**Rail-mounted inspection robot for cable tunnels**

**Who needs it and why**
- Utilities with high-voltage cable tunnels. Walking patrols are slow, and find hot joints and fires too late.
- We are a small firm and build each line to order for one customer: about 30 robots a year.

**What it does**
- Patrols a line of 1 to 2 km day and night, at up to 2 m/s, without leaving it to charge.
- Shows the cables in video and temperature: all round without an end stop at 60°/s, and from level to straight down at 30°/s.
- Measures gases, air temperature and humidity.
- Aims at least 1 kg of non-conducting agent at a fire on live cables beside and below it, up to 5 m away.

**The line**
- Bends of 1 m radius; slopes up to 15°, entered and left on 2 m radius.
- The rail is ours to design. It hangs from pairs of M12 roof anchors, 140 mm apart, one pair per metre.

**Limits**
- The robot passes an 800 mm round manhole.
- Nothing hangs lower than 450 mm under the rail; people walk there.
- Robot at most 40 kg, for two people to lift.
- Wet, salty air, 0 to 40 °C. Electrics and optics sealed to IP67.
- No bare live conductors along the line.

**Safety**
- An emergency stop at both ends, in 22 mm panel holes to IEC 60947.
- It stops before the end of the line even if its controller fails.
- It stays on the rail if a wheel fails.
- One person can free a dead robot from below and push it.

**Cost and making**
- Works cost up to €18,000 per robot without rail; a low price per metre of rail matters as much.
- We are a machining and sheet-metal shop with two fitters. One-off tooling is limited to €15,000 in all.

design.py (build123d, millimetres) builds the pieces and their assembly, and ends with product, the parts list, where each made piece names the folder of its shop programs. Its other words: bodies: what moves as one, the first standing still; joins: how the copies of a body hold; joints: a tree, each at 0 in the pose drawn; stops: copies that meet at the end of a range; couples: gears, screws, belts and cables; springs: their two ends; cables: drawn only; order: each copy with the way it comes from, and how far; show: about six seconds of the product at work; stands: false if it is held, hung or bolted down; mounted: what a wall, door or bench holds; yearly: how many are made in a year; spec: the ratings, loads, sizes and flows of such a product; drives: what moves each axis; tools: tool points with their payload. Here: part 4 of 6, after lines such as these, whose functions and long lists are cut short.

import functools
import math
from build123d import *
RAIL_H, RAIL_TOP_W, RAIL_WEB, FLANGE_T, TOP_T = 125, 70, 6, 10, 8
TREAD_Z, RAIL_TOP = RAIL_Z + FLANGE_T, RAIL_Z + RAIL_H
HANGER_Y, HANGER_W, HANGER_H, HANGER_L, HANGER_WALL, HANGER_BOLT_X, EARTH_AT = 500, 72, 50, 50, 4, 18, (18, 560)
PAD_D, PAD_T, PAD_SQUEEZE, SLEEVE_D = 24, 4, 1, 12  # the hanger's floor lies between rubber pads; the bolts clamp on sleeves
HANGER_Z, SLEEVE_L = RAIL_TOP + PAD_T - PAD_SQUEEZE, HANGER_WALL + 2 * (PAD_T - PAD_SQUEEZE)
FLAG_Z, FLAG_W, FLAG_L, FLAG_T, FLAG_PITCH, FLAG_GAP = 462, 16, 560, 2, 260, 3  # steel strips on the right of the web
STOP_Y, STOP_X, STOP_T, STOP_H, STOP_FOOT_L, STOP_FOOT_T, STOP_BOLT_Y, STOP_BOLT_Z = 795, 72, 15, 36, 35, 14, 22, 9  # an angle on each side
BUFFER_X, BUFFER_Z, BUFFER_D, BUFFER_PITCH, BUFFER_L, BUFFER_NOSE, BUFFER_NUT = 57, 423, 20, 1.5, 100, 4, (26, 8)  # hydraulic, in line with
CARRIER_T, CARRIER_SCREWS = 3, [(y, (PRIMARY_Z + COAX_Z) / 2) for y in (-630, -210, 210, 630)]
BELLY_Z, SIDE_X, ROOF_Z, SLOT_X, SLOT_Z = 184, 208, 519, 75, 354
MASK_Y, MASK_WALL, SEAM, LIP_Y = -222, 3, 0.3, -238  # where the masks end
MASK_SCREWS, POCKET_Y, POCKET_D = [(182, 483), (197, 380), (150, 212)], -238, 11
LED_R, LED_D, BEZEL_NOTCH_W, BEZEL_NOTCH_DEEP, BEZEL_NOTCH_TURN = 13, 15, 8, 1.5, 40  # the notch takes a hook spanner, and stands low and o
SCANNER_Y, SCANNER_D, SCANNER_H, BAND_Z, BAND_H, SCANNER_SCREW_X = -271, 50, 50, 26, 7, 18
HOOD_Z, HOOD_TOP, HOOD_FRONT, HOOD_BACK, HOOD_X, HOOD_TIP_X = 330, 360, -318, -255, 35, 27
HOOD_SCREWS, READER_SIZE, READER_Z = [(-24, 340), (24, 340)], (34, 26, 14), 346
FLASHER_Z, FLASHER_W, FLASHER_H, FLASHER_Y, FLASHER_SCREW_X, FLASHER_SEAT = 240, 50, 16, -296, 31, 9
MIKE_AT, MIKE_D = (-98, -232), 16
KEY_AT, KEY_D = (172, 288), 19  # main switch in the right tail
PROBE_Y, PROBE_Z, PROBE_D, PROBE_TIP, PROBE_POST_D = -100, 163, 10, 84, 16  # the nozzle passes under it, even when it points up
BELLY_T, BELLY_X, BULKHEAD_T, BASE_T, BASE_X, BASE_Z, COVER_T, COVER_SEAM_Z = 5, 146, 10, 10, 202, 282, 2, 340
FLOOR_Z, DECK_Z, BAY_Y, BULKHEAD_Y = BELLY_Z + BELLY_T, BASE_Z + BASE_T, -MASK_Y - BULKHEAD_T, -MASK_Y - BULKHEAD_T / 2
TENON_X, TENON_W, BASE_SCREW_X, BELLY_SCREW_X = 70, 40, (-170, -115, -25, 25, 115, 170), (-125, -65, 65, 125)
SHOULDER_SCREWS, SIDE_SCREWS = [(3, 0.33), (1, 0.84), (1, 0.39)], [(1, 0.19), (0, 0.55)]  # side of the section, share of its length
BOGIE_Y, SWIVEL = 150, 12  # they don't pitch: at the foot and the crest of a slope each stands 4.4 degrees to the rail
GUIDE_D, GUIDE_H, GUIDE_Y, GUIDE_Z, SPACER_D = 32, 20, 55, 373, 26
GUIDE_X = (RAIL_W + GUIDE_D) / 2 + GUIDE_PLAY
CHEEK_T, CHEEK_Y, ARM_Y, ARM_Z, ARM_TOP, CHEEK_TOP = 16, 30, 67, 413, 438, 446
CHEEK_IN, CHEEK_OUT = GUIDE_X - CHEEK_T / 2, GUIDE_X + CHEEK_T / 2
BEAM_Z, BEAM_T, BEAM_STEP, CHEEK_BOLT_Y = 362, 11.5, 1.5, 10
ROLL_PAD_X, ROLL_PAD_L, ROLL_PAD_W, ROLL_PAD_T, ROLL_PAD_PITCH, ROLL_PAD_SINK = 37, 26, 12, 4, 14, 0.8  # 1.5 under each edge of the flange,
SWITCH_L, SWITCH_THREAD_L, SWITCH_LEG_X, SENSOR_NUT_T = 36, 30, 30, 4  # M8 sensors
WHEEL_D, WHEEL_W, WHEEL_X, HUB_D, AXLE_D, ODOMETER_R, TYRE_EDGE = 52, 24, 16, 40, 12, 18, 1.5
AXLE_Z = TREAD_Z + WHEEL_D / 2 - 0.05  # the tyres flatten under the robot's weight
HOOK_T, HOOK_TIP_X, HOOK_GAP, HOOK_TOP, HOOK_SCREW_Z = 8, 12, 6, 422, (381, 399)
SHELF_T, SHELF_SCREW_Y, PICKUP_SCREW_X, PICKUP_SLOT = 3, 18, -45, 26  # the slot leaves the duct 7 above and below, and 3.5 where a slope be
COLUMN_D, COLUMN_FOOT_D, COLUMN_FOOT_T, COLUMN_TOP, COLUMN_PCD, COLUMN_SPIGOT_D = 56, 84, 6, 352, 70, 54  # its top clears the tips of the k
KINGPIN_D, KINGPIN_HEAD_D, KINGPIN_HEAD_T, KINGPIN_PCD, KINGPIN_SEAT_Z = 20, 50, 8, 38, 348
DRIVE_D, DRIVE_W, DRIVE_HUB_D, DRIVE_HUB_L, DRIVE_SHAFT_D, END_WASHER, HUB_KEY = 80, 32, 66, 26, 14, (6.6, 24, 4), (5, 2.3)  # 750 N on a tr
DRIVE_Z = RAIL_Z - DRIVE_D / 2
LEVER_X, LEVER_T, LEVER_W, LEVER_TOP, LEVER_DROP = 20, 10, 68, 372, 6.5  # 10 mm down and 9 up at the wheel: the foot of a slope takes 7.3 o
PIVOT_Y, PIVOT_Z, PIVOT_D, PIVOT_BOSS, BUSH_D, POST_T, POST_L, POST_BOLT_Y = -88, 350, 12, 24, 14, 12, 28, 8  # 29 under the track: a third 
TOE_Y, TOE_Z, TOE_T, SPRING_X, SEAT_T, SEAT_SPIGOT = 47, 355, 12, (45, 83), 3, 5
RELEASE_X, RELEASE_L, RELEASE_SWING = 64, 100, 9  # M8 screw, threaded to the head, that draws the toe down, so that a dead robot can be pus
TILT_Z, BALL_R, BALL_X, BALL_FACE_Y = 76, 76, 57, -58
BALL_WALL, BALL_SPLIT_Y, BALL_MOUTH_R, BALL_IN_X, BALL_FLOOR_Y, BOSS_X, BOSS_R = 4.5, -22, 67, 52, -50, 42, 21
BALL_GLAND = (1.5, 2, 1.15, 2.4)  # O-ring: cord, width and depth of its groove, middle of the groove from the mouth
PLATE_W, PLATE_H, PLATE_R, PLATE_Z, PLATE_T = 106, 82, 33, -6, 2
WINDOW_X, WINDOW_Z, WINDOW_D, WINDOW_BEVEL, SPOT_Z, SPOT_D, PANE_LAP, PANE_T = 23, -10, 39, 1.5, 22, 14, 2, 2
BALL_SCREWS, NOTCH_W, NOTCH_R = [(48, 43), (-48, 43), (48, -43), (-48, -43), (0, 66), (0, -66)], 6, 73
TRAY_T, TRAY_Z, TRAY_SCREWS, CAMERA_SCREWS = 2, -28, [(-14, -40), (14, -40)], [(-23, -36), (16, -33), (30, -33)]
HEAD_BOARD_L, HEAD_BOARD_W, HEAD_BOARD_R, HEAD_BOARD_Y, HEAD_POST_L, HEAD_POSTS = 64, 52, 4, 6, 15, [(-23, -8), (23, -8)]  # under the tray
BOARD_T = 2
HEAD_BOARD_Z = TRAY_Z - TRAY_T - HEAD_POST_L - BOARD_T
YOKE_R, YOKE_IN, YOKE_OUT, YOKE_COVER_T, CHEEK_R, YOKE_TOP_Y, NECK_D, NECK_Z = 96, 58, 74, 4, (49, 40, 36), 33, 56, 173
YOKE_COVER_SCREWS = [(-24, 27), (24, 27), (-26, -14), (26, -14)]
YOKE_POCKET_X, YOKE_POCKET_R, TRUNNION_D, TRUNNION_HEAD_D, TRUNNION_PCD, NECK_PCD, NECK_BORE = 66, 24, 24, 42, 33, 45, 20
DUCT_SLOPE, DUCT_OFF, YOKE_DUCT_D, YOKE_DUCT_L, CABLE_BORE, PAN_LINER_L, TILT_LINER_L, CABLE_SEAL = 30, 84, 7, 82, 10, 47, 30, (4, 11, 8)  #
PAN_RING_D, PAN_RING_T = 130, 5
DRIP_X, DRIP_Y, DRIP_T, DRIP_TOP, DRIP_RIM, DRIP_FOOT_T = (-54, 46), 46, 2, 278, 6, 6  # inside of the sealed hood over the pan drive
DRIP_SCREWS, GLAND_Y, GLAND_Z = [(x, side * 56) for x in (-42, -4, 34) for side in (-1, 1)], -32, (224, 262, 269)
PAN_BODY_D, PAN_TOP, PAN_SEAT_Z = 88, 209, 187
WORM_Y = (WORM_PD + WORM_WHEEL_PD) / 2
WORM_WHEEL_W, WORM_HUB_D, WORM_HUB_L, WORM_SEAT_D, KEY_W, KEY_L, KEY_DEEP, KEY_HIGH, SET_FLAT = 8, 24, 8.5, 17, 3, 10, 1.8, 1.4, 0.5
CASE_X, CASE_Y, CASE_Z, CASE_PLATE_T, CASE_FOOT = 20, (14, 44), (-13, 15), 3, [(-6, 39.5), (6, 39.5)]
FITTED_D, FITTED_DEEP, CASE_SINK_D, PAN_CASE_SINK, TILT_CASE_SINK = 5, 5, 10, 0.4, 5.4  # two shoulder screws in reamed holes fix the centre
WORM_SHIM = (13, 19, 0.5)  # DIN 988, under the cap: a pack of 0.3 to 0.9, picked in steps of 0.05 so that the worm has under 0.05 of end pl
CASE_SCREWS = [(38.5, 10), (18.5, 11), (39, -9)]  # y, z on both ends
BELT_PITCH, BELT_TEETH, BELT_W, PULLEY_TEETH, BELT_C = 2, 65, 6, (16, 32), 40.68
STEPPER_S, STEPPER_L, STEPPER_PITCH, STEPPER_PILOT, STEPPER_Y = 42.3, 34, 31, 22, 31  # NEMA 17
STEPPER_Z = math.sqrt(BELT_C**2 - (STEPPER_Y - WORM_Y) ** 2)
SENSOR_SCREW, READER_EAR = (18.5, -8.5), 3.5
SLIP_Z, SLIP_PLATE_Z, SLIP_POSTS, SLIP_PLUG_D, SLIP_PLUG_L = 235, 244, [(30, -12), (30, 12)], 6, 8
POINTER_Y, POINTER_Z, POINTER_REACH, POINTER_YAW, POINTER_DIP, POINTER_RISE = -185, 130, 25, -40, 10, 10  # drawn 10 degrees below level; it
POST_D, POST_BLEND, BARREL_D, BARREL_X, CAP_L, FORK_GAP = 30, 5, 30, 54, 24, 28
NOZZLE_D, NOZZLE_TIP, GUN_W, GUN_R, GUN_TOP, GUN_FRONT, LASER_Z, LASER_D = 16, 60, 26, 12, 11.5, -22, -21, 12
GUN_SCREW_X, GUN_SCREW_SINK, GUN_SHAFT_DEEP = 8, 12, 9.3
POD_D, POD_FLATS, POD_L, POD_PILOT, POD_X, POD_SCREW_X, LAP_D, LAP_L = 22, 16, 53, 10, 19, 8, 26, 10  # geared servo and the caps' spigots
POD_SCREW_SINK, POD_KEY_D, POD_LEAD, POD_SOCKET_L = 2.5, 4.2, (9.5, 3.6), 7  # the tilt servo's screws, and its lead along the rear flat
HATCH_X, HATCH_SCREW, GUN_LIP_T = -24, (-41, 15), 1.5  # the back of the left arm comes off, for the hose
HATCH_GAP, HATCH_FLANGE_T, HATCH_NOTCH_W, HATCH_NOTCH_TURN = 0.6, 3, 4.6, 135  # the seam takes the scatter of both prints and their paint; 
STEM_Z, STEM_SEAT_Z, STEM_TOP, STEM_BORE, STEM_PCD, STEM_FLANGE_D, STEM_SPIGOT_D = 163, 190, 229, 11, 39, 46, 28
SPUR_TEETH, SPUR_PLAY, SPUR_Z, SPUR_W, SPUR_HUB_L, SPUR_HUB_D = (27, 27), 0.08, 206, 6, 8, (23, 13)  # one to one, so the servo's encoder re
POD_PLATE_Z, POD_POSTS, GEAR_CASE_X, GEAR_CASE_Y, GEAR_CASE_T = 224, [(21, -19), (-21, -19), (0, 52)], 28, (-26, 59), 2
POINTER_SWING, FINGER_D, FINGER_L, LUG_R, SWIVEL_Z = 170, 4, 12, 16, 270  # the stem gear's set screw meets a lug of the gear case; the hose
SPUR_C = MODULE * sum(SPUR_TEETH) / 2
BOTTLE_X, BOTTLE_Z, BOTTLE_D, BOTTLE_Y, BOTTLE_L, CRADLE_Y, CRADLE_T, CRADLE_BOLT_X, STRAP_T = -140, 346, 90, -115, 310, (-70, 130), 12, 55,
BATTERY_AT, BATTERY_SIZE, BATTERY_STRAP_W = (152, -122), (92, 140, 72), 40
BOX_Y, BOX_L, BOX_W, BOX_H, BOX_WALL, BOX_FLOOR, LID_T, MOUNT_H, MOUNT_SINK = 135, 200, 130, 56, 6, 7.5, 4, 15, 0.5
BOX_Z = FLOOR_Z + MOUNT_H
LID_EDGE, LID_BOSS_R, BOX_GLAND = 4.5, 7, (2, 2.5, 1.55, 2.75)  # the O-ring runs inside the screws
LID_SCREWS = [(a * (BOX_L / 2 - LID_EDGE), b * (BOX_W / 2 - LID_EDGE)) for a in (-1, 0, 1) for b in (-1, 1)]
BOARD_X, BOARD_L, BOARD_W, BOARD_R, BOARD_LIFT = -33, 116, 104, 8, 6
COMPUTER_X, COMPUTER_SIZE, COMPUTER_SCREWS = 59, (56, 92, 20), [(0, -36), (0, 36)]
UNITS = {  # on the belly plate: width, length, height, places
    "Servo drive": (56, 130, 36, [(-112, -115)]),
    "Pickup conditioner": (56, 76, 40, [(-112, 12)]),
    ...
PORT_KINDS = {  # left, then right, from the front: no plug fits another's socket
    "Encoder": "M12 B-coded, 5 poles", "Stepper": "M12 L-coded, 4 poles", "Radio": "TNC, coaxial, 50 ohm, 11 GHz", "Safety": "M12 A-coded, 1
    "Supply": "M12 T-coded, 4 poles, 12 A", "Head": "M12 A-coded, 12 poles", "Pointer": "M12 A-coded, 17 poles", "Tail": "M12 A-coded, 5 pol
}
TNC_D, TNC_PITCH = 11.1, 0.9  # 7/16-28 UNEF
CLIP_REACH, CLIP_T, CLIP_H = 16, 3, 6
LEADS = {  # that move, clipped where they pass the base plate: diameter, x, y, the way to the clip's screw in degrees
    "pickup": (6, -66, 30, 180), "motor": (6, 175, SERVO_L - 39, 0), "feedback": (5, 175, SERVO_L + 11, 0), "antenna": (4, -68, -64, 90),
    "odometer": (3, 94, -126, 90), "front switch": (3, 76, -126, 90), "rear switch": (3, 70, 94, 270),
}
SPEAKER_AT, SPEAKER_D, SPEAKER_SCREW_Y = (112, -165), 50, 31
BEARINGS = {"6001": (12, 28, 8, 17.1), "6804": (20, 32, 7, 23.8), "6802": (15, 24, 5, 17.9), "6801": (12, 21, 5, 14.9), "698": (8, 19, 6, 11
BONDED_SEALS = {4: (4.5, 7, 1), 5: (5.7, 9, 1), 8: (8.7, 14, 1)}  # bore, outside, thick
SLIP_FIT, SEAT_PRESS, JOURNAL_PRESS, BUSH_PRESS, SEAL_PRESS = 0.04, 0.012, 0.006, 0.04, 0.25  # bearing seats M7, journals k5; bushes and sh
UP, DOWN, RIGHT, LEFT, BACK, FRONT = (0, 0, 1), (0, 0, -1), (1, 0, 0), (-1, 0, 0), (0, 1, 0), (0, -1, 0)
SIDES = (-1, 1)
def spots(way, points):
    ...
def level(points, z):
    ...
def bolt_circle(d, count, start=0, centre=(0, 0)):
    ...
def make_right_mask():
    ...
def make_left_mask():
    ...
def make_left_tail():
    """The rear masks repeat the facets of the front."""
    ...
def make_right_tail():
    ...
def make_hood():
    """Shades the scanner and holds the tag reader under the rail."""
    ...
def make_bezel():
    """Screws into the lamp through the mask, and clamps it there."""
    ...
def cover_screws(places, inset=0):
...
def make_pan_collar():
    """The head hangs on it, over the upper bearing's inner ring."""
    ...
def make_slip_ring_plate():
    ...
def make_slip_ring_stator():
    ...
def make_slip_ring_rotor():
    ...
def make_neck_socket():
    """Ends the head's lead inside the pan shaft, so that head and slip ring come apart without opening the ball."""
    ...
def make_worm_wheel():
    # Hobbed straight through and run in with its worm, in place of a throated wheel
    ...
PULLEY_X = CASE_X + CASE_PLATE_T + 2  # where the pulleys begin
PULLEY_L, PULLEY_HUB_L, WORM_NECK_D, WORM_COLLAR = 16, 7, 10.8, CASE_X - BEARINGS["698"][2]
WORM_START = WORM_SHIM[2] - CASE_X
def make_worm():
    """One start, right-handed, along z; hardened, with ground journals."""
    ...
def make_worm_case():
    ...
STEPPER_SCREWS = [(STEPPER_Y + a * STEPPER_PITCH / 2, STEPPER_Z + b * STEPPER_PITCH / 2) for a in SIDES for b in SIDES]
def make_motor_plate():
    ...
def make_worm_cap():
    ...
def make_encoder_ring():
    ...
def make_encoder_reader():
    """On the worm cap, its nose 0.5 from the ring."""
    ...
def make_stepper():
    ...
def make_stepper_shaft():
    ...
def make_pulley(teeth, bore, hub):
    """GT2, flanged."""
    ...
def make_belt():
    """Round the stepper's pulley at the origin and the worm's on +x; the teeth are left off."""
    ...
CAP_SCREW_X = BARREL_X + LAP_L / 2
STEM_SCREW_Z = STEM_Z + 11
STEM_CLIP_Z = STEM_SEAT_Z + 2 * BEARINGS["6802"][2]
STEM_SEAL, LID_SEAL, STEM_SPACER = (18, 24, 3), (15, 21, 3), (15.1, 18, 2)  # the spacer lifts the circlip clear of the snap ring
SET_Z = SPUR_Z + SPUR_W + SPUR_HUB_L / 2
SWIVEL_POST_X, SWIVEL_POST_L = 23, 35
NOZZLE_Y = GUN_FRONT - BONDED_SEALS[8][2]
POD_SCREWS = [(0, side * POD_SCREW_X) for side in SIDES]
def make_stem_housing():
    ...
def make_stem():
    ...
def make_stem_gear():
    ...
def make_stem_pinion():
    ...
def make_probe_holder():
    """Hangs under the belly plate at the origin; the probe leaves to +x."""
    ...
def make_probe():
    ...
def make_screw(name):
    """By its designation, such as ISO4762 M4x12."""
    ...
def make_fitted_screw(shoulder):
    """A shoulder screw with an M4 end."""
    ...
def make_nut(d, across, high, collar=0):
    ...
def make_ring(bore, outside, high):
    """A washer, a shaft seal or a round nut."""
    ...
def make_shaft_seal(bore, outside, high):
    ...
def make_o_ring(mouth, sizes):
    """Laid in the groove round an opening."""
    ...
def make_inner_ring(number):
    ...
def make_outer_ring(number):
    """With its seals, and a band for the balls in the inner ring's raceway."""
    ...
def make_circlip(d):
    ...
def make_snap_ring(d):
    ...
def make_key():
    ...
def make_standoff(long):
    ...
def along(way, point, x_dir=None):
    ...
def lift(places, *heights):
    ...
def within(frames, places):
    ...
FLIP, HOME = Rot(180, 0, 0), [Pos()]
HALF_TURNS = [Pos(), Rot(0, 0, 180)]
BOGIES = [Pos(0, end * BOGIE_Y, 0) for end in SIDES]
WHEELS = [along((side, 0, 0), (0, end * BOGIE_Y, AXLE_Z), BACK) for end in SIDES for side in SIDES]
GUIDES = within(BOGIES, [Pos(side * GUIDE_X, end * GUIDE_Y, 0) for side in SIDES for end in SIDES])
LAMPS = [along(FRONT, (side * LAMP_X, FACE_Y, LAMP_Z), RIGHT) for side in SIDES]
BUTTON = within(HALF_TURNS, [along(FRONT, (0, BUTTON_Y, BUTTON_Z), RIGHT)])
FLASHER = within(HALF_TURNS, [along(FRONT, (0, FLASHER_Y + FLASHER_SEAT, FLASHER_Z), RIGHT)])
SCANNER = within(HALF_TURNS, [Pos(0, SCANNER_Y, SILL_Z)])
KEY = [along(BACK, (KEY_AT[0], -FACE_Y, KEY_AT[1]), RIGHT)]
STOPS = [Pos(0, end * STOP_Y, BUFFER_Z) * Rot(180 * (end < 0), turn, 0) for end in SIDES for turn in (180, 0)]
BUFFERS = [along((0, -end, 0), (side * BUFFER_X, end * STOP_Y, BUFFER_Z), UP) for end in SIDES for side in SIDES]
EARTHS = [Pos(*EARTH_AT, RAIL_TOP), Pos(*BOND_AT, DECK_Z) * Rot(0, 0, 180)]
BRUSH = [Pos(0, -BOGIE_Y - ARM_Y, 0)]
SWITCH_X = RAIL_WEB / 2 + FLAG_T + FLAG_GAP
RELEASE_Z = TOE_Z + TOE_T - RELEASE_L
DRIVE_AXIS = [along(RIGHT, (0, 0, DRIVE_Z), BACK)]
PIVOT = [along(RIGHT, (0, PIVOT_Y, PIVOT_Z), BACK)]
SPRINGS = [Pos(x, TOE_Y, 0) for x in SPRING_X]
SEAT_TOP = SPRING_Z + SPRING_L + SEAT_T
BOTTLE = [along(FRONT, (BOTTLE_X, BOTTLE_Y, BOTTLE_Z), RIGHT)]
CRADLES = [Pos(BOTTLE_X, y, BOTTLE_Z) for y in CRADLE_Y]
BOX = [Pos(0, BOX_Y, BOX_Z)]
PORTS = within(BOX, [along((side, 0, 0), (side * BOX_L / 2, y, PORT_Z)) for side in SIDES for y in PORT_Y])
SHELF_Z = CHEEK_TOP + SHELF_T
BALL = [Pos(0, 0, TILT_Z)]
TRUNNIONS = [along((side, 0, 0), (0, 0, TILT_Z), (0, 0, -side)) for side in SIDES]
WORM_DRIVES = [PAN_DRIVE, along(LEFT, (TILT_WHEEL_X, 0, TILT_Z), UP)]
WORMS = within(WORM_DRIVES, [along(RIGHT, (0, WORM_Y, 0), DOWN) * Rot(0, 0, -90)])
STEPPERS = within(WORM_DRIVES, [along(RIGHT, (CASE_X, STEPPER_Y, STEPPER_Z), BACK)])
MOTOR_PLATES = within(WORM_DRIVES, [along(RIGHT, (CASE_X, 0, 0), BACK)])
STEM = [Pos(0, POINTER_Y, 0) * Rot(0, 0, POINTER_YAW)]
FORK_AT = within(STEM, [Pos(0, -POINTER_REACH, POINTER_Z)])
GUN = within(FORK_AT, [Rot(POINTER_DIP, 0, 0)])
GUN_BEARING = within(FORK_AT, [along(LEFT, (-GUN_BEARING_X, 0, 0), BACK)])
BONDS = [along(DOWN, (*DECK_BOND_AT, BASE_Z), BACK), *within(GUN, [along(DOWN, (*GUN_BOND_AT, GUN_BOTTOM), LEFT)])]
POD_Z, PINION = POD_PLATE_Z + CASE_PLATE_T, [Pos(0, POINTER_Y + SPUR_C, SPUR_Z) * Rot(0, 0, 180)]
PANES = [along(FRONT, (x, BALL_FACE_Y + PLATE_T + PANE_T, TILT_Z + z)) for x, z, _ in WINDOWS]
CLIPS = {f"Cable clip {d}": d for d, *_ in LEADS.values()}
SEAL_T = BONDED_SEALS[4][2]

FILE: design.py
SOCKETS, PLUGS = ([f"{kind} {half}".strip().capitalize() for kind in PORT_KINDS] for half in ("socket", "plug"))

at = {
    "Rail": HOME,
    "Cable carrier": HOME,
    "Carrier screw": spots(LEFT, [(-RAIL_WEB / 2 - CARRIER_T, y, z) for y, z in CARRIER_SCREWS]),
    "Hanger": [Pos(0, end * HANGER_Y, HANGER_Z) for end in SIDES],
    "Hanger pad": [Pos(x, y, z - PAD_SQUEEZE / 2) for z in (RAIL_TOP, HANGER_Z + HANGER_WALL) for x, y in HANGER_BOLTS],
    "Hanger sleeve": spots(UP, level(HANGER_BOLTS, RAIL_TOP)),
    "Hanger washer": spots(UP, level(HANGER_BOLTS, RAIL_TOP + SLEEVE_L)),
    "Hanger bolt": spots(UP, level(HANGER_BOLTS, RAIL_TOP + SLEEVE_L + 2)),
    "Earth terminal": EARTHS,
    "Earth screw": lift(EARTHS, 1),
    "End flag": [along(RIGHT, (RAIL_WEB / 2, end * FLAG_Y, FLAG_Z), BACK) for end in SIDES],
    "Flag screw": spots(RIGHT, [(RAIL_WEB / 2 + FLAG_T, y, z) for y, z in FLAG_SCREW_AT]),
    "End stop": STOPS,
    "Stop bolt": within(STOPS, spots(RIGHT, [(RAIL_WEB / 2 + STOP_FOOT_T, -STOP_BOLT_Y, -STOP_BOLT_Z)])),
    "Buffer": BUFFERS,
    "Buffer plunger": BUFFERS,
    "Buffer nut": within(lift(BUFFERS, -STOP_T), [FLIP]),
    # Frame, masks and covers
    "Base plate": HOME,
    "Belly plate": HOME,
    "Drip cover": HOME,
    "Drip cover screw": spots(UP, level(DRIP_SCREWS, FLOOR_Z + DRIP_FOOT_T)),
    "Drip cover O-ring": lift(HOME, FLOOR_Z + BOX_GLAND[2] / 2),
    "Cable gland": [along(way, point, BACK) for way, point in GLANDS],
    "Gland nut": [along(way, point, BACK) * Pos(0, 0, -DRIP_T) * FLIP for way, point in GLANDS + BREATHER],
    "Breather": [along(way, point, BACK) for way, point in BREATHER],
    **{name: [Pos(x, y, DECK_Z) * Rot(0, 0, turn) for size, x, y, turn in LEADS.values() if size == d] for name, d in CLIPS.items()},
    "Clip screw": spots(UP, level(CLIP_SCREWS, DECK_Z + CLIP_T)),
    "Bulkhead": HALF_TURNS,
    "Bulkhead screw": within(HALF_TURNS, spots(FRONT, [(x, MASK_Y, BASE_Z + BASE_T / 2) for x in BASE_SCREW_X])),
    "Belly screw": spots(DOWN, level(BELLY_SCREWS, BELLY_Z)),
    "Right mask": HOME,
    "Left mask": HOME,
    "Left tail": HALF_TURNS[1:],
    "Right tail": HALF_TURNS[1:],
    "Mask screw": within(HALF_TURNS, spots(FRONT, [(side * x, POCKET_Y, z) for side in SIDES for x, z in MASK_SCREWS])),
    "Shoulder cover": HALF_TURNS,
    "Side cover": HALF_TURNS,
    "Cover screw": within(HALF_TURNS, [along(out, point + Vector(0, end * BULKHEAD_Y, 0)) for out, point in cover_screws(SHOULDER_SCREWS + SIDE_SCREWS) for end in SIDES]),
    "Hood": HOME,
    "Tag reader": [Pos(0, HOOD_BACK - READER_SIZE[1] / 2 - 0.2, READER_Z)],
    "Hood screw": spots(BACK, [(x, HOOD_BACK + MASK_WALL, z) for x, z in HOOD_SCREWS]),
    "Bezel": [lamp * Rot(0, 0, side * BEZEL_NOTCH_TURN) for lamp, side in zip(LAMPS, SIDES)],
    "Headlight": LAMPS,
    "Headlight reflector": LAMPS,
    "Headlight LED": within(LAMPS, [Pos(p) for p in lamp_leds()]),
    "Headlight lens": LAMPS,
    "Scanner": SCANNER,
    "Scanner band": SCANNER,
    "Scanner window": SCANNER,
    "Scanner screw": within(SCANNER, spots(DOWN, [(side * SCANNER_SCREW_X, 0, -MASK_WALL) for side in SIDES])),
    "Flasher": FLASHER,
    "Red lens": within(FLASHER, [Pos(-14, 0, FLASHER_SEAT - 1)]),
    "Blue lens": within(FLASHER, [Pos(14, 0, FLASHER_SEAT - 1)]),
    "Flasher screw": within(FLASHER, spots(DOWN, [(side * FLASHER_SCREW_X, 0, -2) for side in SIDES])),
    "Stop button": BUTTON,
    "Stop button head": BUTTON,
    "Stop button nut": within(lift(BUTTON, -MASK_WALL), [FLIP]),
    "Key switch": KEY,
    "Key switch nut": within(lift(KEY, -MASK_WALL), [FLIP]),
    "Microphone": spots(DOWN, [(*MIKE_AT, BELLY_Z)]),
    "Microphone nut": spots(UP, [(*MIKE_AT, BELLY_Z + MASK_WALL)]),
    "Probe holder": [Pos(0, PROBE_Y, BELLY_Z)],
    "Probe screw": spots(UP, level(PROBE_SCREWS, FLOOR_Z)),
    "Climate probe": spots(RIGHT, [(0, PROBE_Y, PROBE_Z + 1)]),
    # Bogies
    "Column": BOGIES,
    "Column bolt": spots(UP, level(COLUMN_BOLTS, DECK_Z + COLUMN_FOOT_T)),
    "Swivel bearing outer": lift(BOGIES, KINGPIN_NUT_Z),
    "Swivel bearing inner": lift(BOGIES, KINGPIN_NUT_Z),
    "Swivel snap ring": within(lift(BOGIES, KINGPIN_NUT_Z), [FLIP]),
    "Kingpin": BOGIES,
    "Kingpin washer": within(lift(BOGIES, KINGPIN_NUT_Z), [FLIP]),
    "Kingpin nut": within(lift(BOGIES, KINGPIN_NUT_Z - 3), [FLIP]),
    "Kingpin screw": within(BOGIES, spots(UP, level(bolt_circle(KINGPIN_PCD, 4, 45), BEAM_Z + BEAM_T))),
    "Bogie beam": BOGIES,
    "Roll pad": within(BOGIES, [Pos(side * ROLL_PAD_X, 0, BEAM_Z + BEAM_T) for side in SIDES]),
    "Roll pad screw": within(BOGIES, spots(UP, level(ROLL_PAD_SCREW_AT, BEAM_Z + BEAM_T + ROLL_PAD_T - ROLL_PAD_SINK))),
    "Bogie cheek": within(BOGIES, HALF_TURNS[::-1]),
    "Cheek bolt": within(BOGIES, spots(DOWN, [(side * GUIDE_X, end * CHEEK_BOLT_Y, BEAM_Z) for side in SIDES for end in SIDES])),
    "Fall hook": [Pos(0, end * (BOGIE_Y + CHEEK_Y + HOOK_T / 2), 0) * turn for end in SIDES for turn in HALF_TURNS[::-1]],
    "Hook screw": [along((0, end, 0), (side * GUIDE_X, end * (BOGIE_Y + CHEEK_Y + HOOK_T), z)) for end in SIDES for side in SIDES for z in HOOK_SCREW_Z],
    "Wheel axle": WHEELS,
    "Axle washer": lift(WHEELS, CHEEK_OUT),
    "Axle nut": lift(WHEELS, CHEEK_OUT + 2),
    "Axle circlip": within(lift(WHEELS, WHEEL_SEAT[0]), [FLIP]),
    "Wheel bearing inner": lift(WHEELS, WHEEL_SEAT[0], sum(WHEEL_SEAT) / 2),
    "Wheel bearing outer": lift(WHEELS, WHEEL_SEAT[0], sum(WHEEL_SEAT) / 2),
    "Wheel snap ring": within(lift(WHEELS, WHEEL_SEAT[0]), [FLIP]),
    "Wheel hub": WHEELS,
    "Wheel tyre": WHEELS,
    "Odometer ring": lift(WHEELS[1:2], WHEEL_X + WHEEL_W),
    "Odometer sensor": spots(RIGHT, [(WHEEL_X + WHEEL_W + 3, -BOGIE_Y, AXLE_Z + ODOMETER_R)]),
    "Switch bracket": lift(BOGIES, CHEEK_TOP),
    "End switch": within(BOGIES, spots(RIGHT, [(SWITCH_X, 0, FLAG_Z)])),
    "Sensor nut": within(BOGIES, [along(RIGHT, (x, 0, FLAG_Z), BACK) for x in (SWITCH_LEG_X - SENSOR_NUT_T, SWITCH_LEG_X + SHELF_T)]) + [along(RIGHT, (CHEEK_OUT, -BOGIE_Y, AXLE_Z + ODOMETER_R), BACK)],
    "Brush holder": BRUSH,
    "Earth brush": BRUSH,
    "Brush screw": within(BRUSH, spots(LEFT, BRUSH_SCREWS)),
    "Guide roller": lift(GUIDES, GUIDE_Z),
    "Guide sleeve": lift(GUIDES, GUIDE_Z),
    "Guide spacer": GUIDES,
    "Guide bolt": within(lift(GUIDES, GUIDE_Z - 1), [FLIP]),
    "Shelf": lift(BOGIES, CHEEK_TOP),
    "Shelf screw": within(BOGIES, spots(UP, [(side * GUIDE_X, end * SHELF_SCREW_Y, SHELF_Z) for side in SIDES for end in SIDES])),
    "Antenna": lift(BOGIES[:1], SHELF_Z),
    "Pickup": lift(BOGIES[1:], SHELF_Z),
    "Pickup screw": within(BOGIES, spots(DOWN, [(PICKUP_SCREW_X, end * SHELF_SCREW_Y, CHEEK_TOP) for end in SIDES])),
    # Travel drive
    "Pivot post": [Pos(x, PIVOT_Y, 0) for x in POST_X],
    "Post bolt": spots(DOWN, level(POST_BOLTS, BASE_Z)),
    "Pivot pin": PIVOT,
    "Pivot circlip": within(lift(PIVOT, PIN_ENDS[0]), [FLIP]) + lift(PIVOT, PIN_ENDS[1]),
    "Pivot bush": within(lift(PIVOT, LEVER_X), [FLIP]) + lift(PIVOT, LEVER_X + LEVER_W),
    "Drive lever": HOME,
    "Reducer": [Pos(0, 0, DRIVE_Z)],
    "Servo motor": [Pos(0, 0, DRIVE_Z)],
    "Servo output": DRIVE_AXIS,
    "Servo screw": spots(LEFT, [(LEVER_X, y, z) for y, z in SERVO_SCREWS]),
    "Drive hub": DRIVE_AXIS,
    "Drive tyre": DRIVE_AXIS,
    "Hub washer": spots(LEFT, [(HUB_START, 0, DRIVE_Z)]),
    "Hub screw": spots(LEFT, [(HUB_START - END_WASHER[2], 0, DRIVE_Z)]),
    "Preload spring": lift(SPRINGS, SPRING_Z),
    "Spring seat": lift(SPRINGS, DECK_Z) + within(lift(SPRINGS, SEAT_TOP), [FLIP]),
    "Seat screw": lift(SPRINGS, SPRING_Z + SEAT_SPIGOT) + within(lift(SPRINGS, SEAT_TOP - SEAT_T - SEAT_SPIGOT), [FLIP]),
    "Release screw": spots(DOWN, [(RELEASE_X, TOE_Y, RELEASE_Z)]),
    # Equipment
    "Cradle": CRADLES,
    "Cradle bolt": spots(DOWN, level(CRADLE_BOLTS, BASE_Z)),
    "Bottle strap": CRADLES,
    "Bottle strap screw": within(CRADLES, spots(UP, [(side * CRADLE_BOLT_X, 0, BOTTLE_STRAP[0][1] + STRAP_T) for side in SIDES])),
    "Extinguisher": BOTTLE,
    "Extinguisher valve": BOTTLE,
    "Battery": [Pos(*BATTERY_AT, DECK_Z)],
    "Battery strap": [Pos(*BATTERY_AT, DECK_Z) * Rot(0, 0, 90)],
    "Battery strap screw": spots(UP, level(BATTERY_BOLTS, DECK_Z + BATTERY_STRAP[0][1] + STRAP_T)),
    **{name: spots(UP, level(unit[3], FLOOR_Z)) for name, unit in UNITS.items()},
    "Speaker": [Pos(*SPEAKER_AT, FLOOR_Z)],
    "Unit screw": spots(UP, level(UNIT_SCREWS, FLOOR_Z + 2)),
    "Shock mount": spots(UP, level(BOX_MOUNTS, FLOOR_Z)),
    "Mount plate": spots(UP, level(BOX_MOUNTS, FLOOR_Z)) + spots(DOWN, level(BOX_MOUNTS, BOX_Z)),
    "Lower mount screw": spots(DOWN, level(BOX_MOUNTS, BELLY_Z + MOUNT_SINK)),
    "Mount seal": spots(UP, level(BOX_MOUNTS, BOX_Z + BOX_FLOOR)),
    "Upper mount screw": spots(UP, level(BOX_MOUNTS, BOX_Z + BOX_FLOOR + SEAL_T)),
    "Control box": BOX,
    "Box O-ring": lift(BOX, BOX_H - BOX_GLAND[2] / 2),
    "Box lid": lift(BOX, BOX_H),
    "Lid screw": within(BOX, spots(UP, level(LID_SCREWS, BOX_H + LID_T))),
    "Control board": within(BOX, [Pos(BOARD_X, 0, BOARD_Z)]),
    "Computer": within(BOX, [Pos(COMPUTER_X, 0, BOARD_Z)]),
    "Board screw": within(BOX, spots(UP, level(BOX_POSTS[:4], BOARD_Z + BOARD_T) + level(BOX_POSTS[4:], BOARD_Z + 2))),
    **{name: [port] for names in (SOCKETS, PLUGS) for name, port in zip(names, PORTS)},
    # Worm drives: pan, then tilt
    "Worm case": WORM_DRIVES,
    "Worm wheel": WORM_DRIVES,
    "Wheel key": lift(WORM_DRIVES, -WORM_HUB_L / 2),
    "Wheel circlip": lift(WORM_DRIVES[1:], WORM_WHEEL_W / 2),
    "Encoder ring": lift(WORM_DRIVES, 0.5 - WORM_HUB_END),
    "Encoder reader": WORM_DRIVES,
    "Reader screw": within(WORM_DRIVES, spots(LEFT, [(-CASE_X - CASE_PLATE_T - READER_EAR, *SENSOR_SCREW)])),
    "Worm": WORMS,
    "Worm bearing inner": lift(WORMS, WORM_START, WORM_COLLAR),
    "Worm bearing outer": lift(WORMS, WORM_START, WORM_COLLAR),
    "Worm shim": lift(WORMS, -CASE_X),
    "Worm cap": within(WORM_DRIVES, [along(RIGHT, (-CASE_X - CASE_PLATE_T, 0, 0), BACK)]),
    "Motor plate": MOTOR_PLATES,
    "Case screw": within(WORM_DRIVES, [along((side, 0, 0), (side * (CASE_X + CASE_PLATE_T), y, z)) for side in SIDES for y, z in CASE_SCREWS]),
    "Stepper": STEPPERS,
    "Stepper shaft": STEPPERS,
    "Stepper screw": within(MOTOR_PLATES, spots(UP, level(STEPPER_SCREWS, CASE_PLATE_T))),
    "Motor pulley": lift(STEPPERS, PULLEY_X - CASE_X),
    "Worm pulley": lift(WORMS, PULLEY_X),
    "Motor pulley screw": within(STEPPERS, spots(BACK, [(0, 2 + 5, PULLEY_X - CASE_X + PULLEY_L - 3.5)])),
    "Worm pulley screw": within(WORMS, spots(BACK, [(0, 3.5 + 5, PULLEY_X + PULLEY_L - 3.5)])),
    "Belt": within(WORM_DRIVES, [along(RIGHT, (PULLEY_X + 4.5, STEPPER_Y, STEPPER_Z), (0, WORM_Y - STEPPER_Y, -STEPPER_Z))]),
    # Pan stage
    "Pan housing": HOME,
    "Pan housing screw": spots(DOWN, level(PAN_BOLTS, BELLY_Z - PAN_RING_T)),
    "Pan O-ring": lift(HOME, BELLY_Z + BOX_GLAND[2] / 2),
    "Pan case seal": spots(DOWN, level(PAN_FOOT, BELLY_Z - PAN_RING_T + PAN_CASE_SINK)),
    "Pan case screw": spots(DOWN, level(PAN_FOOT, BELLY_Z - PAN_RING_T + PAN_CASE_SINK - SEAL_T)),
    "Pan seal": [Pos(0, 0, BELLY_Z - PAN_RING_T + 1)],
    "Pan bearing inner": lift(HOME, PAN_SEAT_Z, (PAN_SEAT_Z + PAN_CLIP_Z) / 2),
    "Pan bearing outer": lift(HOME, PAN_SEAT_Z, (PAN_SEAT_Z + PAN_CLIP_Z) / 2),
    "Pan snap ring": lift(HOME, PAN_CLIP_Z),
    "Pan collar": HOME,
    "Pan shaft": [Rot(0, 0, 90)],
    "Pan nut": lift(HOME, PAN_NUT_Z),
    "Neck socket": lift(HOME, SLIP_Z - 10),
    "Neck screw": spots(UP, level(bolt_circle(NECK_PCD, 6, 30), NECK_Z + 5)),
    "Slip ring": HOME,
    "Slip ring rotor": HOME,
    "Slip ring plate": lift(HOME, SLIP_PLATE_Z),
    "Slip ring screw": spots(UP, [(0, side * 9, SLIP_PLATE_Z + CASE_PLATE_T + 2) for side in SIDES]),
    "Slip ring post": spots(UP, level(SLIP_POSTS, PAN_TOP)),
    "Post screw": spots(UP, level(SLIP_POSTS, SLIP_PLATE_Z + CASE_PLATE_T) + level(POD_POST_AT, POD_Z) + [(SWIVEL_POST_X, POINTER_Y, POD_Z + SWIVEL_POST_L + CASE_PLATE_T)]),
    # Yoke and ball
    "Yoke": BALL,
    "Yoke cover": within(BALL, HALF_TURNS[::-1]),
    "Yoke cover screw": [along((side, 0, 0), (side * (YOKE_OUT + YOKE_COVER_T), y, TILT_Z + z)) for side in SIDES for y, z in YOKE_COVER_SCREWS],
    "Idle trunnion": TRUNNIONS[:1],
    "Drive trunnion": TRUNNIONS[1:],
    "Pan liner": lift(HOME, SLIP_Z - 10 - PAN_LINER_L),
    "Tilt liner": lift(TRUNNIONS[1:], TILT_WHEEL_X - WORM_WHEEL_W / 2 - 3),
    "Cable seal": lift(TRUNNIONS[1:], TILT_WHEEL_X - WORM_WHEEL_W / 2 - 3 + TILT_LINER_L),
    "Trunnion screw": within(TRUNNIONS, spots(UP, level(bolt_circle(TRUNNION_PCD, 4, 45), YOKE_POCKET_X + 3))),
    "Tilt bearing inner": lift(TRUNNIONS, TILT_BEARING_X),
    "Tilt bearing outer": lift(TRUNNIONS, TILT_BEARING_X),
    "Tilt seal": lift(TRUNNIONS, BALL_X - 4),
    "Ball back": BALL,
    "Ball front": BALL,
    "Ball O-ring": [Pos(0, BALL_SPLIT_Y + BALL_GLAND[2] / 2, TILT_Z)],
    "Ball screw": spots(FRONT, [(x, BALL_SCREW_Y, TILT_Z + z) for x, z in BALL_SCREWS]),
    "Tilt case seal": spots(RIGHT, [(BALL_X - TILT_CASE_SINK, y, TILT_Z + x) for x, y in CASE_FOOT]),
    "Tilt case screw": spots(RIGHT, [(BALL_X - TILT_CASE_SINK + SEAL_T, y, TILT_Z + x) for x, y in CASE_FOOT]),
    "Face plate": [along(FRONT, (0, BALL_FACE_Y + PLATE_T, TILT_Z), RIGHT)],
    "Video window": PANES[:1],
    "Thermal window": PANES[1:2],
    "Spot window": PANES[2:],
    "Spot lamp": spots(FRONT, [(0, BALL_FLOOR_Y, TILT_Z + SPOT_Z)]),
    "Camera tray": within(BALL, [Rot(0, 0, -90)]),
    "Tray screw": spots(BACK, [(x, BALL_FLOOR_Y + TRAY_T, TILT_Z + z) for x, z in TRAY_SCREWS]),
    "Video camera": BALL,
    "Thermal camera": BALL,
    "Camera screw": spots(DOWN, level(CAMERA_SCREWS, TILT_Z + TRAY_Z - TRAY_T)),
    "Head board post": spots(DOWN, level(HEAD_POSTS, TILT_Z + TRAY_Z - TRAY_T)),
    "Head board nut": spots(UP, level(HEAD_POSTS[1:], TILT_Z + TRAY_Z)),
    "Head board": [Pos(0, HEAD_BOARD_Y, TILT_Z + HEAD_BOARD_Z)],
    "Head board screw": spots(DOWN, level(HEAD_POSTS, TILT_Z + HEAD_BOARD_Z)),
    # Pointer
    "Stem housing": [Pos(0, POINTER_Y, 0)],
    "Stem housing screw": spots(UP, level(STEM_SCREWS, FLOOR_Z + 4)),
    "Stem seal": lift(STEM, STEM_SEAT_Z - 2 - STEM_SEAL[2]),
    "Stem bearing inner": lift(STEM, STEM_SEAT_Z, (STEM_SEAT_Z + STEM_CLIP_Z) / 2),
    "Stem bearing outer": lift(STEM, STEM_SEAT_Z, (STEM_SEAT_Z + STEM_CLIP_Z) / 2),
    "Stem snap ring": lift(STEM, STEM_CLIP_Z),
    "Stem spacer": lift(STEM, STEM_CLIP_Z),
    "Stem circlip": lift(STEM, STEM_CLIP_Z + STEM_SPACER[2]),
    "Stem": STEM,
    "Stem liner": lift(STEM, STEM_Z),
    "Stem gear": lift(STEM, SPUR_Z),
    "Stem pinion": PINION,
    "Stop screw": within(STEM, spots(BACK, [(0, BEARINGS["6802"][0] / 2 - SET_FLAT + FINGER_L, SET_Z)])),
    "Gear screw": spots(FRONT, [(0, POINTER_Y + SPUR_C - 1.5 - 5, SET_Z)]),
    "Gear case": [Pos(0, POINTER_Y, 0)],
    "Lid seal": [Pos(0, POINTER_Y, POD_PLATE_Z)],
    "Swivel post": [Pos(SWIVEL_POST_X, POINTER_Y, POD_Z)],
    "Hose swivel": [Pos(0, POINTER_Y, SWIVEL_Z)],
    "Hose swivel rotor": lift(STEM, SWIVEL_Z),
    "Pod plate": [Pos(0, POINTER_Y, POD_PLATE_Z)],
    "Pod post": spots(UP, level(POD_POST_AT, FLOOR_Z)),
    "Pod screw": spots(DOWN, [(side * POD_SCREW_X, POINTER_Y + SPUR_C, POD_PLATE_Z) for side in SIDES]) + within(FORK_AT, spots(LEFT, [(FORK_GAP / 2 + POD_SCREW_SINK, y, z) for y, z in POD_SCREWS])),
    "Pointer servo": [along(DOWN, (0, POINTER_Y + SPUR_C, POD_Z), BACK), *within(FORK_AT, [along(LEFT, (POD_X, 0, 0), BACK)])],
    "Pointer servo shaft": [along(DOWN, (0, POINTER_Y + SPUR_C, POD_Z), RIGHT), *within(GUN, [along(LEFT, (POD_X, 0, 0), DOWN)])],
    "Fork": FORK_AT,
    "Fork hatch": FORK_AT,
    "Hatch screw": within(FORK_AT, spots(BACK, [(HATCH_SCREW[0], HATCH_FLANGE_T, HATCH_SCREW[1])])),

    "Bearing sleeve": GUN_BEARING,
    "Gun bearing outer": GUN_BEARING,
    "Gun bearing inner": GUN_BEARING,
    "Fork screw": within(STEM, spots(BACK, [(0, POST_D / 2, STEM_SCREW_Z)])),
    "Barrel cap": within(FORK_AT, [along((side, 0, 0), (side * BARREL_X, 0, 0), (0, 0, -side)) for side in SIDES]),
    "Cap screw": within(FORK_AT, spots(BACK, [(side * CAP_SCREW_X, BARREL_D / 2, 0) for side in SIDES])),
    "Union": within(FORK_AT, [along(LEFT, (0, 0, 0), BACK)]),
    "Union stem": within(GUN, [along(LEFT, (0, 0, 0), BACK)]),
    "Gun block": GUN,
    "Gun screw": within(GUN, spots(FRONT, [(GUN_SCREW_X, -1.5 - 6, 0)]) + spots(RIGHT, [(LASER_D / 2 + 6, GUN_FRONT / 2, LASER_Z)])),
    "Nozzle seal": within(GUN, spots(FRONT, [(0, GUN_FRONT, 0)])),
    "Nozzle": within(GUN, [along(FRONT, (0, NOZZLE_Y, 0), UP)]),
    "Laser": within(GUN, spots(FRONT, [(0, GUN_FRONT, LASER_Z)])),
    "Laser lens": within(GUN, spots(FRONT, [(0, GUN_FRONT, LASER_Z)])),
    "Bond terminal": BONDS,
    "Bond screw": lift(BONDS, BOND_TAG_T),
}

SCREWS = {  # all that go into metal without a lock nut are set with medium thread locker
    "ISO4762 M2x6": ["Pod screw"],
    "ISO4762 M2x5": ["Slip ring screw"],
    "ISO4762 M2.5x6": ["Reader screw"],
    "ISO4762 M3x8": ["Scanner screw", "Stem housing screw", "Post screw", "Board screw", "Head board screw", "Brush screw"],
    "ISO4762 M3x14": ["Ball screw"],
    "ISO4762 M4x6": ["Unit screw"],
    "ISO4762 M4x16": ["Seat screw"],
    "ISO4762 M4x20": ["Bulkhead screw"],
    "ISO4762 M4x25": ["Mask screw"],
    "ISO4762 M5x14": ["Column bolt"],
    "ISO4762 M5x20": ["Post bolt", "Cradle bolt"],
    "ISO4762 M6x12": ["Earth screw"],
    "ISO4762 M6x20": ["Hub screw"],
    "ISO4762 M6x25": ["Cheek bolt"],
    "ISO4762 M8x20": ["Hanger bolt"],
    "ISO4762 M8x35": ["Stop bolt"],
    "ISO4762 M8x55": ["Guide bolt"],
    "ISO7380 M3x6": ["Stepper screw", "Tray screw", "Camera screw", "Bond screw"],
    "ISO7380 M4x10": ["Carrier screw", "Cover screw", "Pickup screw", "Bottle strap screw", "Battery strap screw", "Clip screw", "Drip cover screw"],
    "ISO7380 M4x12": ["Lid screw", "Upper mount screw"],
    "ISO7380 M5x12": ["Shelf screw"],
    "ISO10642 M3x6": ["Flag screw"],
    "ISO10642 M3x8": ["Case screw", "Fork screw"],
    "ISO10642 M3x10": ["Yoke cover screw", "Trunnion screw"],
    "ISO10642 M4x8": ["Lower mount screw"],
    "ISO10642 M3x12": ["Neck screw", "Roll pad screw"],
    "ISO10642 M4x16": ["Belly screw"],
    "ISO10642 M5x10": ["Pan housing screw"],
    "ISO10642 M5x16": ["Hook screw"],
    "ISO10642 M5x20": ["Kingpin screw", "Servo screw"],
    "ISO4026 M3x5": ["Motor pulley screw", "Worm pulley screw", "Gear screw"],
    "ISO4026 M3x6": ["Gun screw"],
    "ISO4026 M4x12": ["Stop screw"],
    "TAPPING 2.2x6.5": ["Cap screw"],
    "TAPPING 2.2x9.5": ["Hatch screw"],
    "TAPPING 2.9x9.5": ["Hood screw", "Flasher screw"],
    "TAPPING 2.9x13": ["Probe screw"],
}
BEARING_OF = {"Swivel": "3204", "Wheel": "6001", "Worm": "698", "Pan": "6906", "Tilt": "6804", "Stem": "6802", "Gun": "6801"}
FITTED_SCREWS = {"Pan case screw": 35, "Tilt case screw": 15}  # length of the shoulder


def laid(name, shape):
    return [place * shape for place in at[name]]


if __name__ == "__main__":
    screw = {name: make_screw(size) for size, names in SCREWS.items() for name in names}
    assembly = Compound(children=[
        *laid("Rail", make_rail()),  # Rail
        *laid("Cable carrier", make_cable_carrier()),  # Cable carrier
        *laid("Carrier screw", screw["Carrier screw"]),  # Carrier screw
        *laid("Hanger", make_hanger()),  # Hanger
        *laid("Hanger pad", make_hanger_pad()),  # Hanger pad
        *laid("Hanger sleeve", make_ring(8.4, SLEEVE_D, SLEEVE_L)),  # Hanger sleeve
        *laid("Hanger washer", make_ring(8.4, PAD_D, 2)),  # Hanger washer
        *laid("Hanger bolt", screw["Hanger bolt"]),  # Hanger bolt
        *laid("Earth terminal", make_earth_terminal()),  # Earth terminal
        *laid("Earth screw", screw["Earth screw"]),  # Earth screw
        *laid("End flag", make_end_flag()),  # End flag
        *laid("Flag screw", screw["Flag screw"]),  # Flag screw
        *laid("End stop", make_end_stop()),  # End stop
        *laid("Stop bolt", screw["Stop bolt"]),  # Stop bolt
        *laid("Buffer", make_buffer()),  # Buffer
        *laid("Buffer plunger", make_buffer_plunger()),  # Buffer plunger
        *laid("Buffer nut", make_nut(BUFFER_D, *BUFFER_NUT)),  # Buffer nut
        *laid("Base plate", make_base_plate()),  # Base plate
        *laid("Belly plate", make_belly_plate()),  # Belly plate
        *laid("Drip cover", make_drip_cover()),  # Drip cover
        *laid("Drip cover screw", screw["Drip cover screw"]),  # Drip cover screw
        *laid("Drip cover O-ring", make_o_ring(drip_mouth(0), BOX_GLAND)),  # Drip cover O-ring
        *laid("Cable gland", make_cable_gland()),  # Cable gland
        *laid("Gland nut", make_nut(12, 15, 3)),  # Gland nut
        *laid("Breather", make_breather()),  # Breather
        *laid("Cable clip 6", make_cable_clip(6)),  # Cable clip 6
        *laid("Cable clip 5", make_cable_clip(5)),  # Cable clip 5
        *laid("Cable clip 4", make_cable_clip(4)),  # Cable clip 4
        *laid("Cable clip 3", make_cable_clip(3)),  # Cable clip 3
        *laid("Clip screw", screw["Clip screw"]),  # Clip screw
        *laid("Bulkhead", make_bulkhead()),  # Bulkhead
        *laid("Bulkhead screw", screw["Bulkhead screw"]),  # Bulkhead screw
        *laid("Belly screw", screw["Belly screw"]),  # Belly screw
        *laid("Right mask", make_right_mask()),  # Right mask
        *laid("Left mask", make_left_mask()),  # Left mask
        *laid("Left tail", make_left_tail()),  # Left tail
        *laid("Right tail", make_right_tail()),  # Right tail
        *laid("Mask screw", screw["Mask screw"]),  # Mask screw
        *laid("Shoulder cover", make_shoulder_cover()),  # Shoulder cover
        *laid("Side cover", make_side_cover()),  # Side cover
        *laid("Cover screw", screw["Cover screw"]),  # Cover screw
        *laid("Hood", make_hood()),  # Hood
        *laid("Tag reader", make_tag_reader()),  # Tag reader
        *laid("Hood screw", screw["Hood screw"]),  # Hood screw
        *laid("Bezel", make_bezel()),  # Bezel
        *laid("Headlight", make_headlight_body()),  # Headlight
        *laid("Headlight reflector", make_headlight_reflector()),  # Headlight reflector
        *laid("Headlight LED", make_headlight_led()),  # Headlight LED
        *laid("Headlight lens", make_headlight_lens()),  # Headlight lens
        *laid("Scanner", make_scanner_base()),  # Scanner
        *laid("Scanner band", make_scanner_band()),  # Scanner band
        *laid("Scanner window", make_scanner_window()),  # Scanner window
        *laid("Scanner screw", screw["Scanner screw"]),  # Scanner screw
        *laid("Flasher", make_flasher_body()),  # Flasher
        *laid("Red lens", make_flasher_lens()),  # Red lens
        *laid("Blue lens", make_flasher_lens()),  # Blue lens
        *laid("Flasher screw", screw["Flasher screw"]),  # Flasher screw
        *laid("Stop button", make_button_body()),  # Stop button
        *laid("Stop button head", make_button_head()),  # Stop button head
        *laid("Stop button nut", make_ring(22, 29, 6)),  # Stop button nut
        *laid("Key switch", make_key_switch()),  # Key switch
        *laid("Key switch nut", make_nut(KEY_D, 22, 3)),  # Key switch nut
        *laid("Microphone", make_microphone()),  # Microphone
        *laid("Microphone nut", make_nut(10, 13, 3)),  # Microphone nut
        *laid("Probe holder", make_probe_holder()),  # Probe holder
        *laid("Probe screw", screw["Probe screw"]),  # Probe screw
        *laid("Climate probe", make_probe()),  # Climate probe
        *laid("Column", make_column()),  # Column
        *laid("Column bolt", screw["Column bolt"]),  # Column bolt
        *laid("Swivel bearing outer", make_outer_ring(BEARING_OF["Swivel"])),  # Swivel bearing outer
        *laid("Swivel bearing inner", make_inner_ring(BEARING_OF["Swivel"])),  # Swivel bearing inner
        *laid("Swivel snap ring", make_snap_ring(47)),  # Swivel snap ring
        *laid("Kingpin", make_kingpin()),  # Kingpin
        *laid("Kingpin washer", make_ring(17, 30, 3)),  # Kingpin washer
        *laid("Kingpin nut", make_nut(16, 24, 14.8, 4.3)),  # Kingpin nut
        *laid("Kingpin screw", screw["Kingpin screw"]),  # Kingpin screw
        *laid("Bogie beam", make_bogie_beam()),  # Bogie beam
        *laid("Roll pad", make_roll_pad()),  # Roll pad
        *laid("Roll pad screw", screw["Roll pad screw"]),  # Roll pad screw
        *laid("Bogie cheek", make_bogie_cheek()),  # Bogie cheek
        *laid("Cheek bolt", screw["Cheek bolt"]),  # Cheek bolt
        *laid("Fall hook", make_fall_hook()),  # Fall hook
        *laid("Hook screw", screw["Hook screw"]),  # Hook screw
        *laid("Wheel axle", make_wheel_axle()),  # Wheel axle
        *laid("Axle washer", make_ring(10.5, 20, 2)),  # Axle washer
        *laid("Axle nut", make_nut(10, 16, 8.4, 3)),  # Axle nut
        *laid("Axle circlip", make_circlip(12)),  # Axle circlip
        *laid("Wheel bearing inner", make_inner_ring(BEARING_OF["Wheel"])),  # Wheel bearing inner
        *laid("Wheel bearing outer", make_outer_ring(BEARING_OF["Wheel"])),  # Wheel bearing outer
        *laid("Wheel snap ring", make_snap_ring(28)),  # Wheel snap ring
        *laid("Wheel hub", make_wheel_hub()),  # Wheel hub
        *laid("Wheel tyre", make_wheel_tyre()),  # Wheel tyre
        *laid("Odometer ring", make_odometer_ring()),  # Odometer ring
        *laid("Odometer sensor", make_proximity_switch()),  # Odometer sensor
        *laid("Switch bracket", make_switch_bracket()),  # Switch bracket
        *laid("End switch", make_proximity_switch()),  # End switch
        *laid("Sensor nut", make_nut(8, 13, SENSOR_NUT_T)),  # Sensor nut
        *laid("Brush holder", make_brush_holder()),  # Brush holder
        *laid("Earth brush", make_earth_brush()),  # Earth brush
        *laid("Brush screw", screw["Brush screw"]),  # Brush screw
        *laid("Guide roller", make_guide_roller()),  # Guide roller
        *laid("Guide sleeve", make_guide_sleeve()),  # Guide sleeve
        *laid("Guide spacer", make_guide_spacer()),  # Guide spacer
        *laid("Guide bolt", screw["Guide bolt"]),  # Guide bolt
        *laid("Shelf", make_shelf()),  # Shelf
        *laid("Shelf screw", screw["Shelf screw"]),  # Shelf screw
        *laid("Antenna", make_antenna()),  # Antenna
        *laid("Pickup", make_pickup()),  # Pickup
        *laid("Pickup screw", screw["Pickup screw"]),  # Pickup screw
        *laid("Pivot post", make_pivot_post()),  # Pivot post
        *laid("Post bolt", screw["Post bolt"]),  # Post bolt
        *laid("Pivot pin", make_pivot_pin()),  # Pivot pin
        *laid("Pivot circlip", make_circlip(12)),  # Pivot circlip
        *laid("Pivot bush", make_pivot_bush()),  # Pivot bush
        *laid("Drive lever", make_drive_lever()),  # Drive lever
        *laid("Reducer", make_reducer()),  # Reducer
        *laid("Servo motor", make_servo_motor()),  # Servo motor
        *laid("Servo output", make_servo_output()),  # Servo output
        *laid("Servo screw", screw["Servo screw"]),  # Servo screw
        *laid("Drive hub", make_drive_hub()),  # Drive hub
        *laid("Drive tyre", make_drive_tyre()),  # Drive tyre
        *laid("Hub washer", make_ring(*END_WASHER)),  # Hub washer
        *laid("Hub screw", screw["Hub screw"]),  # Hub screw
        *laid("Preload spring", make_spring()),  # Preload spring
        *laid("Spring seat", make_spring_seat()),  # Spring seat
        *laid("Seat screw", screw["Seat screw"]),  # Seat screw
        *laid("Release screw", make_screw(f"ISO4762 M8x{RELEASE_L}")),  # Release screw
        *laid("Cradle", make_cradle()),  # Cradle
        *laid("Cradle bolt", screw["Cradle bolt"]),  # Cradle bolt
        *laid("Bottle strap", make_bottle_strap()),  # Bottle strap
        *laid("Bottle strap screw", screw["Bottle strap screw"]),  # Bottle strap screw
        *laid("Extinguisher", make_bottle()),  # Extinguisher
        *laid("Extinguisher valve", make_valve()),  # Extinguisher valve
        *laid("Battery", make_battery()),  # Battery
        *laid("Battery strap", make_battery_strap()),  # Battery strap
        *laid("Battery strap screw", screw["Battery strap screw"]),  # Battery strap screw
        *laid("Servo drive", make_unit("Servo drive")),  # Servo drive
        *laid("Pickup conditioner", make_unit("Pickup conditioner")),  # Pickup conditioner
        *laid("Converter", make_unit("Converter")),  # Converter
        *laid("Gas sensor head", make_unit("Gas sensor head")),  # Gas sensor head
        *laid("Braking resistor", make_unit("Braking resistor")),  # Braking resistor
        *laid("Safety relay", make_unit("Safety relay")),  # Safety relay
        *laid("Junction block", make_unit("Junction block")),  # Junction block
        *laid("Speaker", make_speaker()),  # Speaker
        *laid("Unit screw", screw["Unit screw"]),  # Unit screw
        *laid("Shock mount", make_mount_rubber()),  # Shock mount
        *laid("Mount plate", make_mount_plate()),  # Mount plate
        *laid("Lower mount screw", screw["Lower mount screw"]),  # Lower mount screw
        *laid("Mount seal", make_ring(*BONDED_SEALS[4])),  # Mount seal
        *laid("Upper mount screw", screw["Upper mount screw"]),  # Upper mount screw
        *laid("Control box", make_control_box()),  # Control box
        *laid("Box O-ring", make_o_ring(box_mouth(0), BOX_GLAND)),  # Box O-ring
        *laid("Box lid", make_box_lid()),  # Box lid
        *laid("Lid screw", screw["Lid screw"]),  # Lid screw
        *laid("Control board", make_control_board()),  # Control board
        *laid("Computer", make_computer()),  # Computer
        *laid("Board screw", screw["Board screw"]),  # Board screw
        *laid("Socket", make_socket()),  # Socket
        *laid("Plug", make_plug()),  # Plug
        *laid("Encoder socket", make_socket()),  # Encoder socket
        *laid("Encoder plug", make_plug()),  # Encoder plug
        *laid("Stepper socket", make_socket()),  # Stepper socket
        *laid("Stepper plug", make_plug()),  # Stepper plug
        *laid("Radio socket", make_socket(TNC_D)),  # Radio socket
        *laid("Radio plug", make_plug(TNC_D)),  # Radio plug
        *laid("Safety socket", make_socket()),  # Safety socket
        *laid("Safety plug", make_plug()),  # Safety plug
        *laid("Valve socket", make_socket()),  # Valve socket
        *laid("Valve plug", make_plug()),  # Valve plug
        *laid("Supply socket", make_socket()),  # Supply socket
        *laid("Supply plug", make_plug()),  # Supply plug
        *laid("Head socket", make_socket()),  # Head socket
        *laid("Head plug", make_plug()),  # Head plug
        *laid("Pointer socket", make_socket()),  # Pointer socket
        *laid("Pointer plug", make_plug()),  # Pointer plug
        *laid("Tail socket", make_socket()),  # Tail socket
        *laid("Tail plug", make_plug()),  # Tail plug
        *laid("Worm case", make_worm_case()),  # Worm case
        *laid("Worm wheel", make_worm_wheel()),  # Worm wheel
        *laid("Wheel key", make_key()),  # Wheel key
        *laid("Wheel circlip", make_circlip(17)),  # Wheel circlip
        *laid("Encoder ring", make_encoder_ring()),  # Encoder ring
        *laid("Encoder reader", make_encoder_reader()),  # Encoder reader
        *laid("Reader screw", screw["Reader screw"]),  # Reader screw
        *laid("Worm", make_worm()),  # Worm
        *laid("Worm bearing inner", make_inner_ring(BEARING_OF["Worm"])),  # Worm bearing inner
        *laid("Worm bearing outer", make_outer_ring(BEARING_OF["Worm"])),  # Worm bearing outer
        *laid("Worm shim", make_ring(WORM_SHIM[0], WORM_SHIM[1] - 0.1, WORM_SHIM[2])),  # Worm shim
        *laid("Worm cap", make_worm_cap()),  # Worm cap
        *laid("Motor plate", make_motor_plate()),  # Motor plate
        *laid("Case screw", screw["Case screw"]),  # Case screw
        *laid("Stepper", make_stepper()),  # Stepper
        *laid("Stepper shaft", make_stepper_shaft()),  # Stepper shaft
        *laid("Stepper screw", screw["Stepper screw"]),  # Stepper screw
        *laid("Motor pulley", make_pulley(PULLEY_TEETH[0], 5, 14)),  # Motor pulley
        *laid("Worm pulley", make_pulley(PULLEY_TEETH[1], 8, 18)),  # Worm pulley
        *laid("Motor pulley screw", screw["Motor pulley screw"]),  # Motor pulley screw
        *laid("Worm pulley screw", screw["Worm pulley screw"]),  # Worm pulley screw
        *laid("Belt", make_belt()),  # Belt
        *laid("Pan housing", make_pan_housing()),  # Pan housing
        *laid("Pan housing screw", screw["Pan housing screw"]),  # Pan housing screw
        *laid("Pan O-ring", make_pan_o_ring()),  # Pan O-ring
        *laid("Pan case seal", make_ring(*BONDED_SEALS[FITTED_D])),  # Pan case seal
        *laid("Pan case screw", make_fitted_screw(FITTED_SCREWS["Pan case screw"])),  # Pan case screw
        *laid("Pan seal", make_shaft_seal(*PAN_SEAL)),  # Pan seal
        *laid("Pan bearing inner", make_inner_ring(BEARING_OF["Pan"])),  # Pan bearing inner
        *laid("Pan bearing outer", make_outer_ring(BEARING_OF["Pan"])),  # Pan bearing outer
        *laid("Pan snap ring", make_snap_ring(47)),  # Pan snap ring
        *laid("Pan collar", make_pan_collar()),  # Pan collar
        *laid("Pan shaft", make_pan_shaft()),  # Pan shaft
        *laid("Pan nut", make_pan_nut()),  # Pan nut
        *laid("Neck socket", make_neck_socket()),  # Neck socket
        *laid("Neck screw", screw["Neck screw"]),  # Neck screw
        *laid("Slip ring", make_slip_ring_stator()),  # Slip ring
        *laid("Slip ring rotor", make_slip_ring_rotor()),  # Slip ring rotor
        *laid("Slip ring plate", make_slip_ring_plate()),  # Slip ring plate
        *laid("Slip ring screw", screw["Slip ring screw"]),  # Slip ring screw
        *laid("Slip ring post", make_standoff(SLIP_PLATE_Z - PAN_TOP)),  # Slip ring post
        *laid("Post screw", screw["Post screw"]),  # Post screw
        *laid("Yoke", make_yoke()),  # Yoke
        *laid("Yoke cover", make_yoke_cover()),  # Yoke cover
        *laid("Yoke cover screw", screw["Yoke cover screw"]),  # Yoke cover screw
        *laid("Idle trunnion", make_idle_trunnion()),  # Idle trunnion
        *laid("Drive trunnion", make_drive_trunnion()),  # Drive trunnion
        *laid("Pan liner", make_ring(CABLE_BORE - 1, CABLE_BORE - 0.1, PAN_LINER_L)),  # Pan liner
        *laid("Tilt liner", make_ring(CABLE_BORE - 1, CABLE_BORE - 0.1, TILT_LINER_L)),  # Tilt liner
        *laid("Cable seal", make_ring(*CABLE_SEAL)),  # Cable seal
        *laid("Trunnion screw", screw["Trunnion screw"]),  # Trunnion screw
        *laid("Tilt bearing inner", make_inner_ring(BEARING_OF["Tilt"])),  # Tilt bearing inner
        *laid("Tilt bearing outer", make_outer_ring(BEARING_OF["Tilt"])),  # Tilt bearing outer
        *laid("Tilt seal", make_shaft_seal(TRUNNION_D - SLIP_FIT, BEARINGS["6804"][1], 4)),  # Tilt seal
        *laid("Ball back", make_ball_back()),  # Ball back
        *laid("Ball front", make_ball_front()),  # Ball front
        *laid("Ball O-ring", make_o_ring(ball_mouth(0), BALL_GLAND)),  # Ball O-ring
        *laid("Ball screw", screw["Ball screw"]),  # Ball screw
        *laid("Tilt case seal", make_ring(*BONDED_SEALS[FITTED_D])),  # Tilt case seal
        *laid("Tilt case screw", make_fitted_screw(FITTED_SCREWS["Tilt case screw"])),  # Tilt case screw
        *laid("Face plate", make_face_plate()),  # Face plate
        *laid("Video window", make_pane(WINDOW_D)),  # Video window
        *laid("Thermal window", make_pane(WINDOW_D)),  # Thermal window
        *laid("Spot window", make_pane(SPOT_D)),  # Spot window
        *laid("Spot lamp", make_spot_lamp()),  # Spot lamp
        *laid("Camera tray", make_camera_tray()),  # Camera tray
        *laid("Tray screw", screw["Tray screw"]),  # Tray screw
        *laid("Video camera", make_video_camera()),  # Video camera
        *laid("Thermal camera", make_thermal_camera()),  # Thermal camera
        *laid("Camera screw", screw["Camera screw"]),  # Camera screw
        *laid("Head board post", make_standoff(HEAD_POST_L)),  # Head board post
        *laid("Head board nut", make_nut(3, 5.5, 2.4)),  # Head board nut
        *laid("Head board", make_head_board()),  # Head board
        *laid("Head board screw", screw["Head board screw"]),  # Head board screw
        *laid("Stem housing", make_stem_housing()),  # Stem housing
        *laid("Stem housing screw", screw["Stem housing screw"]),  # Stem housing screw
        *laid("Stem seal", make_shaft_seal(*STEM_SEAL)),  # Stem seal
        *laid("Stem bearing inner", make_inner_ring(BEARING_OF["Stem"])),  # Stem bearing inner
        *laid("Stem bearing outer", make_outer_ring(BEARING_OF["Stem"])),  # Stem bearing outer
        *laid("Stem snap ring", make_snap_ring(24)),  # Stem snap ring
        *laid("Stem spacer", make_ring(*STEM_SPACER)),  # Stem spacer
        *laid("Stem circlip", make_circlip(15)),  # Stem circlip
        *laid("Stem", make_stem()),  # Stem
        *laid("Stem liner", make_ring(STEM_BORE - 1, STEM_BORE - 0.1, STEM_TOP - STEM_Z + 1)),  # Stem liner
        *laid("Stem gear", make_stem_gear()),  # Stem gear
        *laid("Stem pinion", make_stem_pinion()),  # Stem pinion
        *laid("Gear screw", screw["Gear screw"]),  # Gear screw
        *laid("Stop screw", screw["Stop screw"]),  # Stop screw
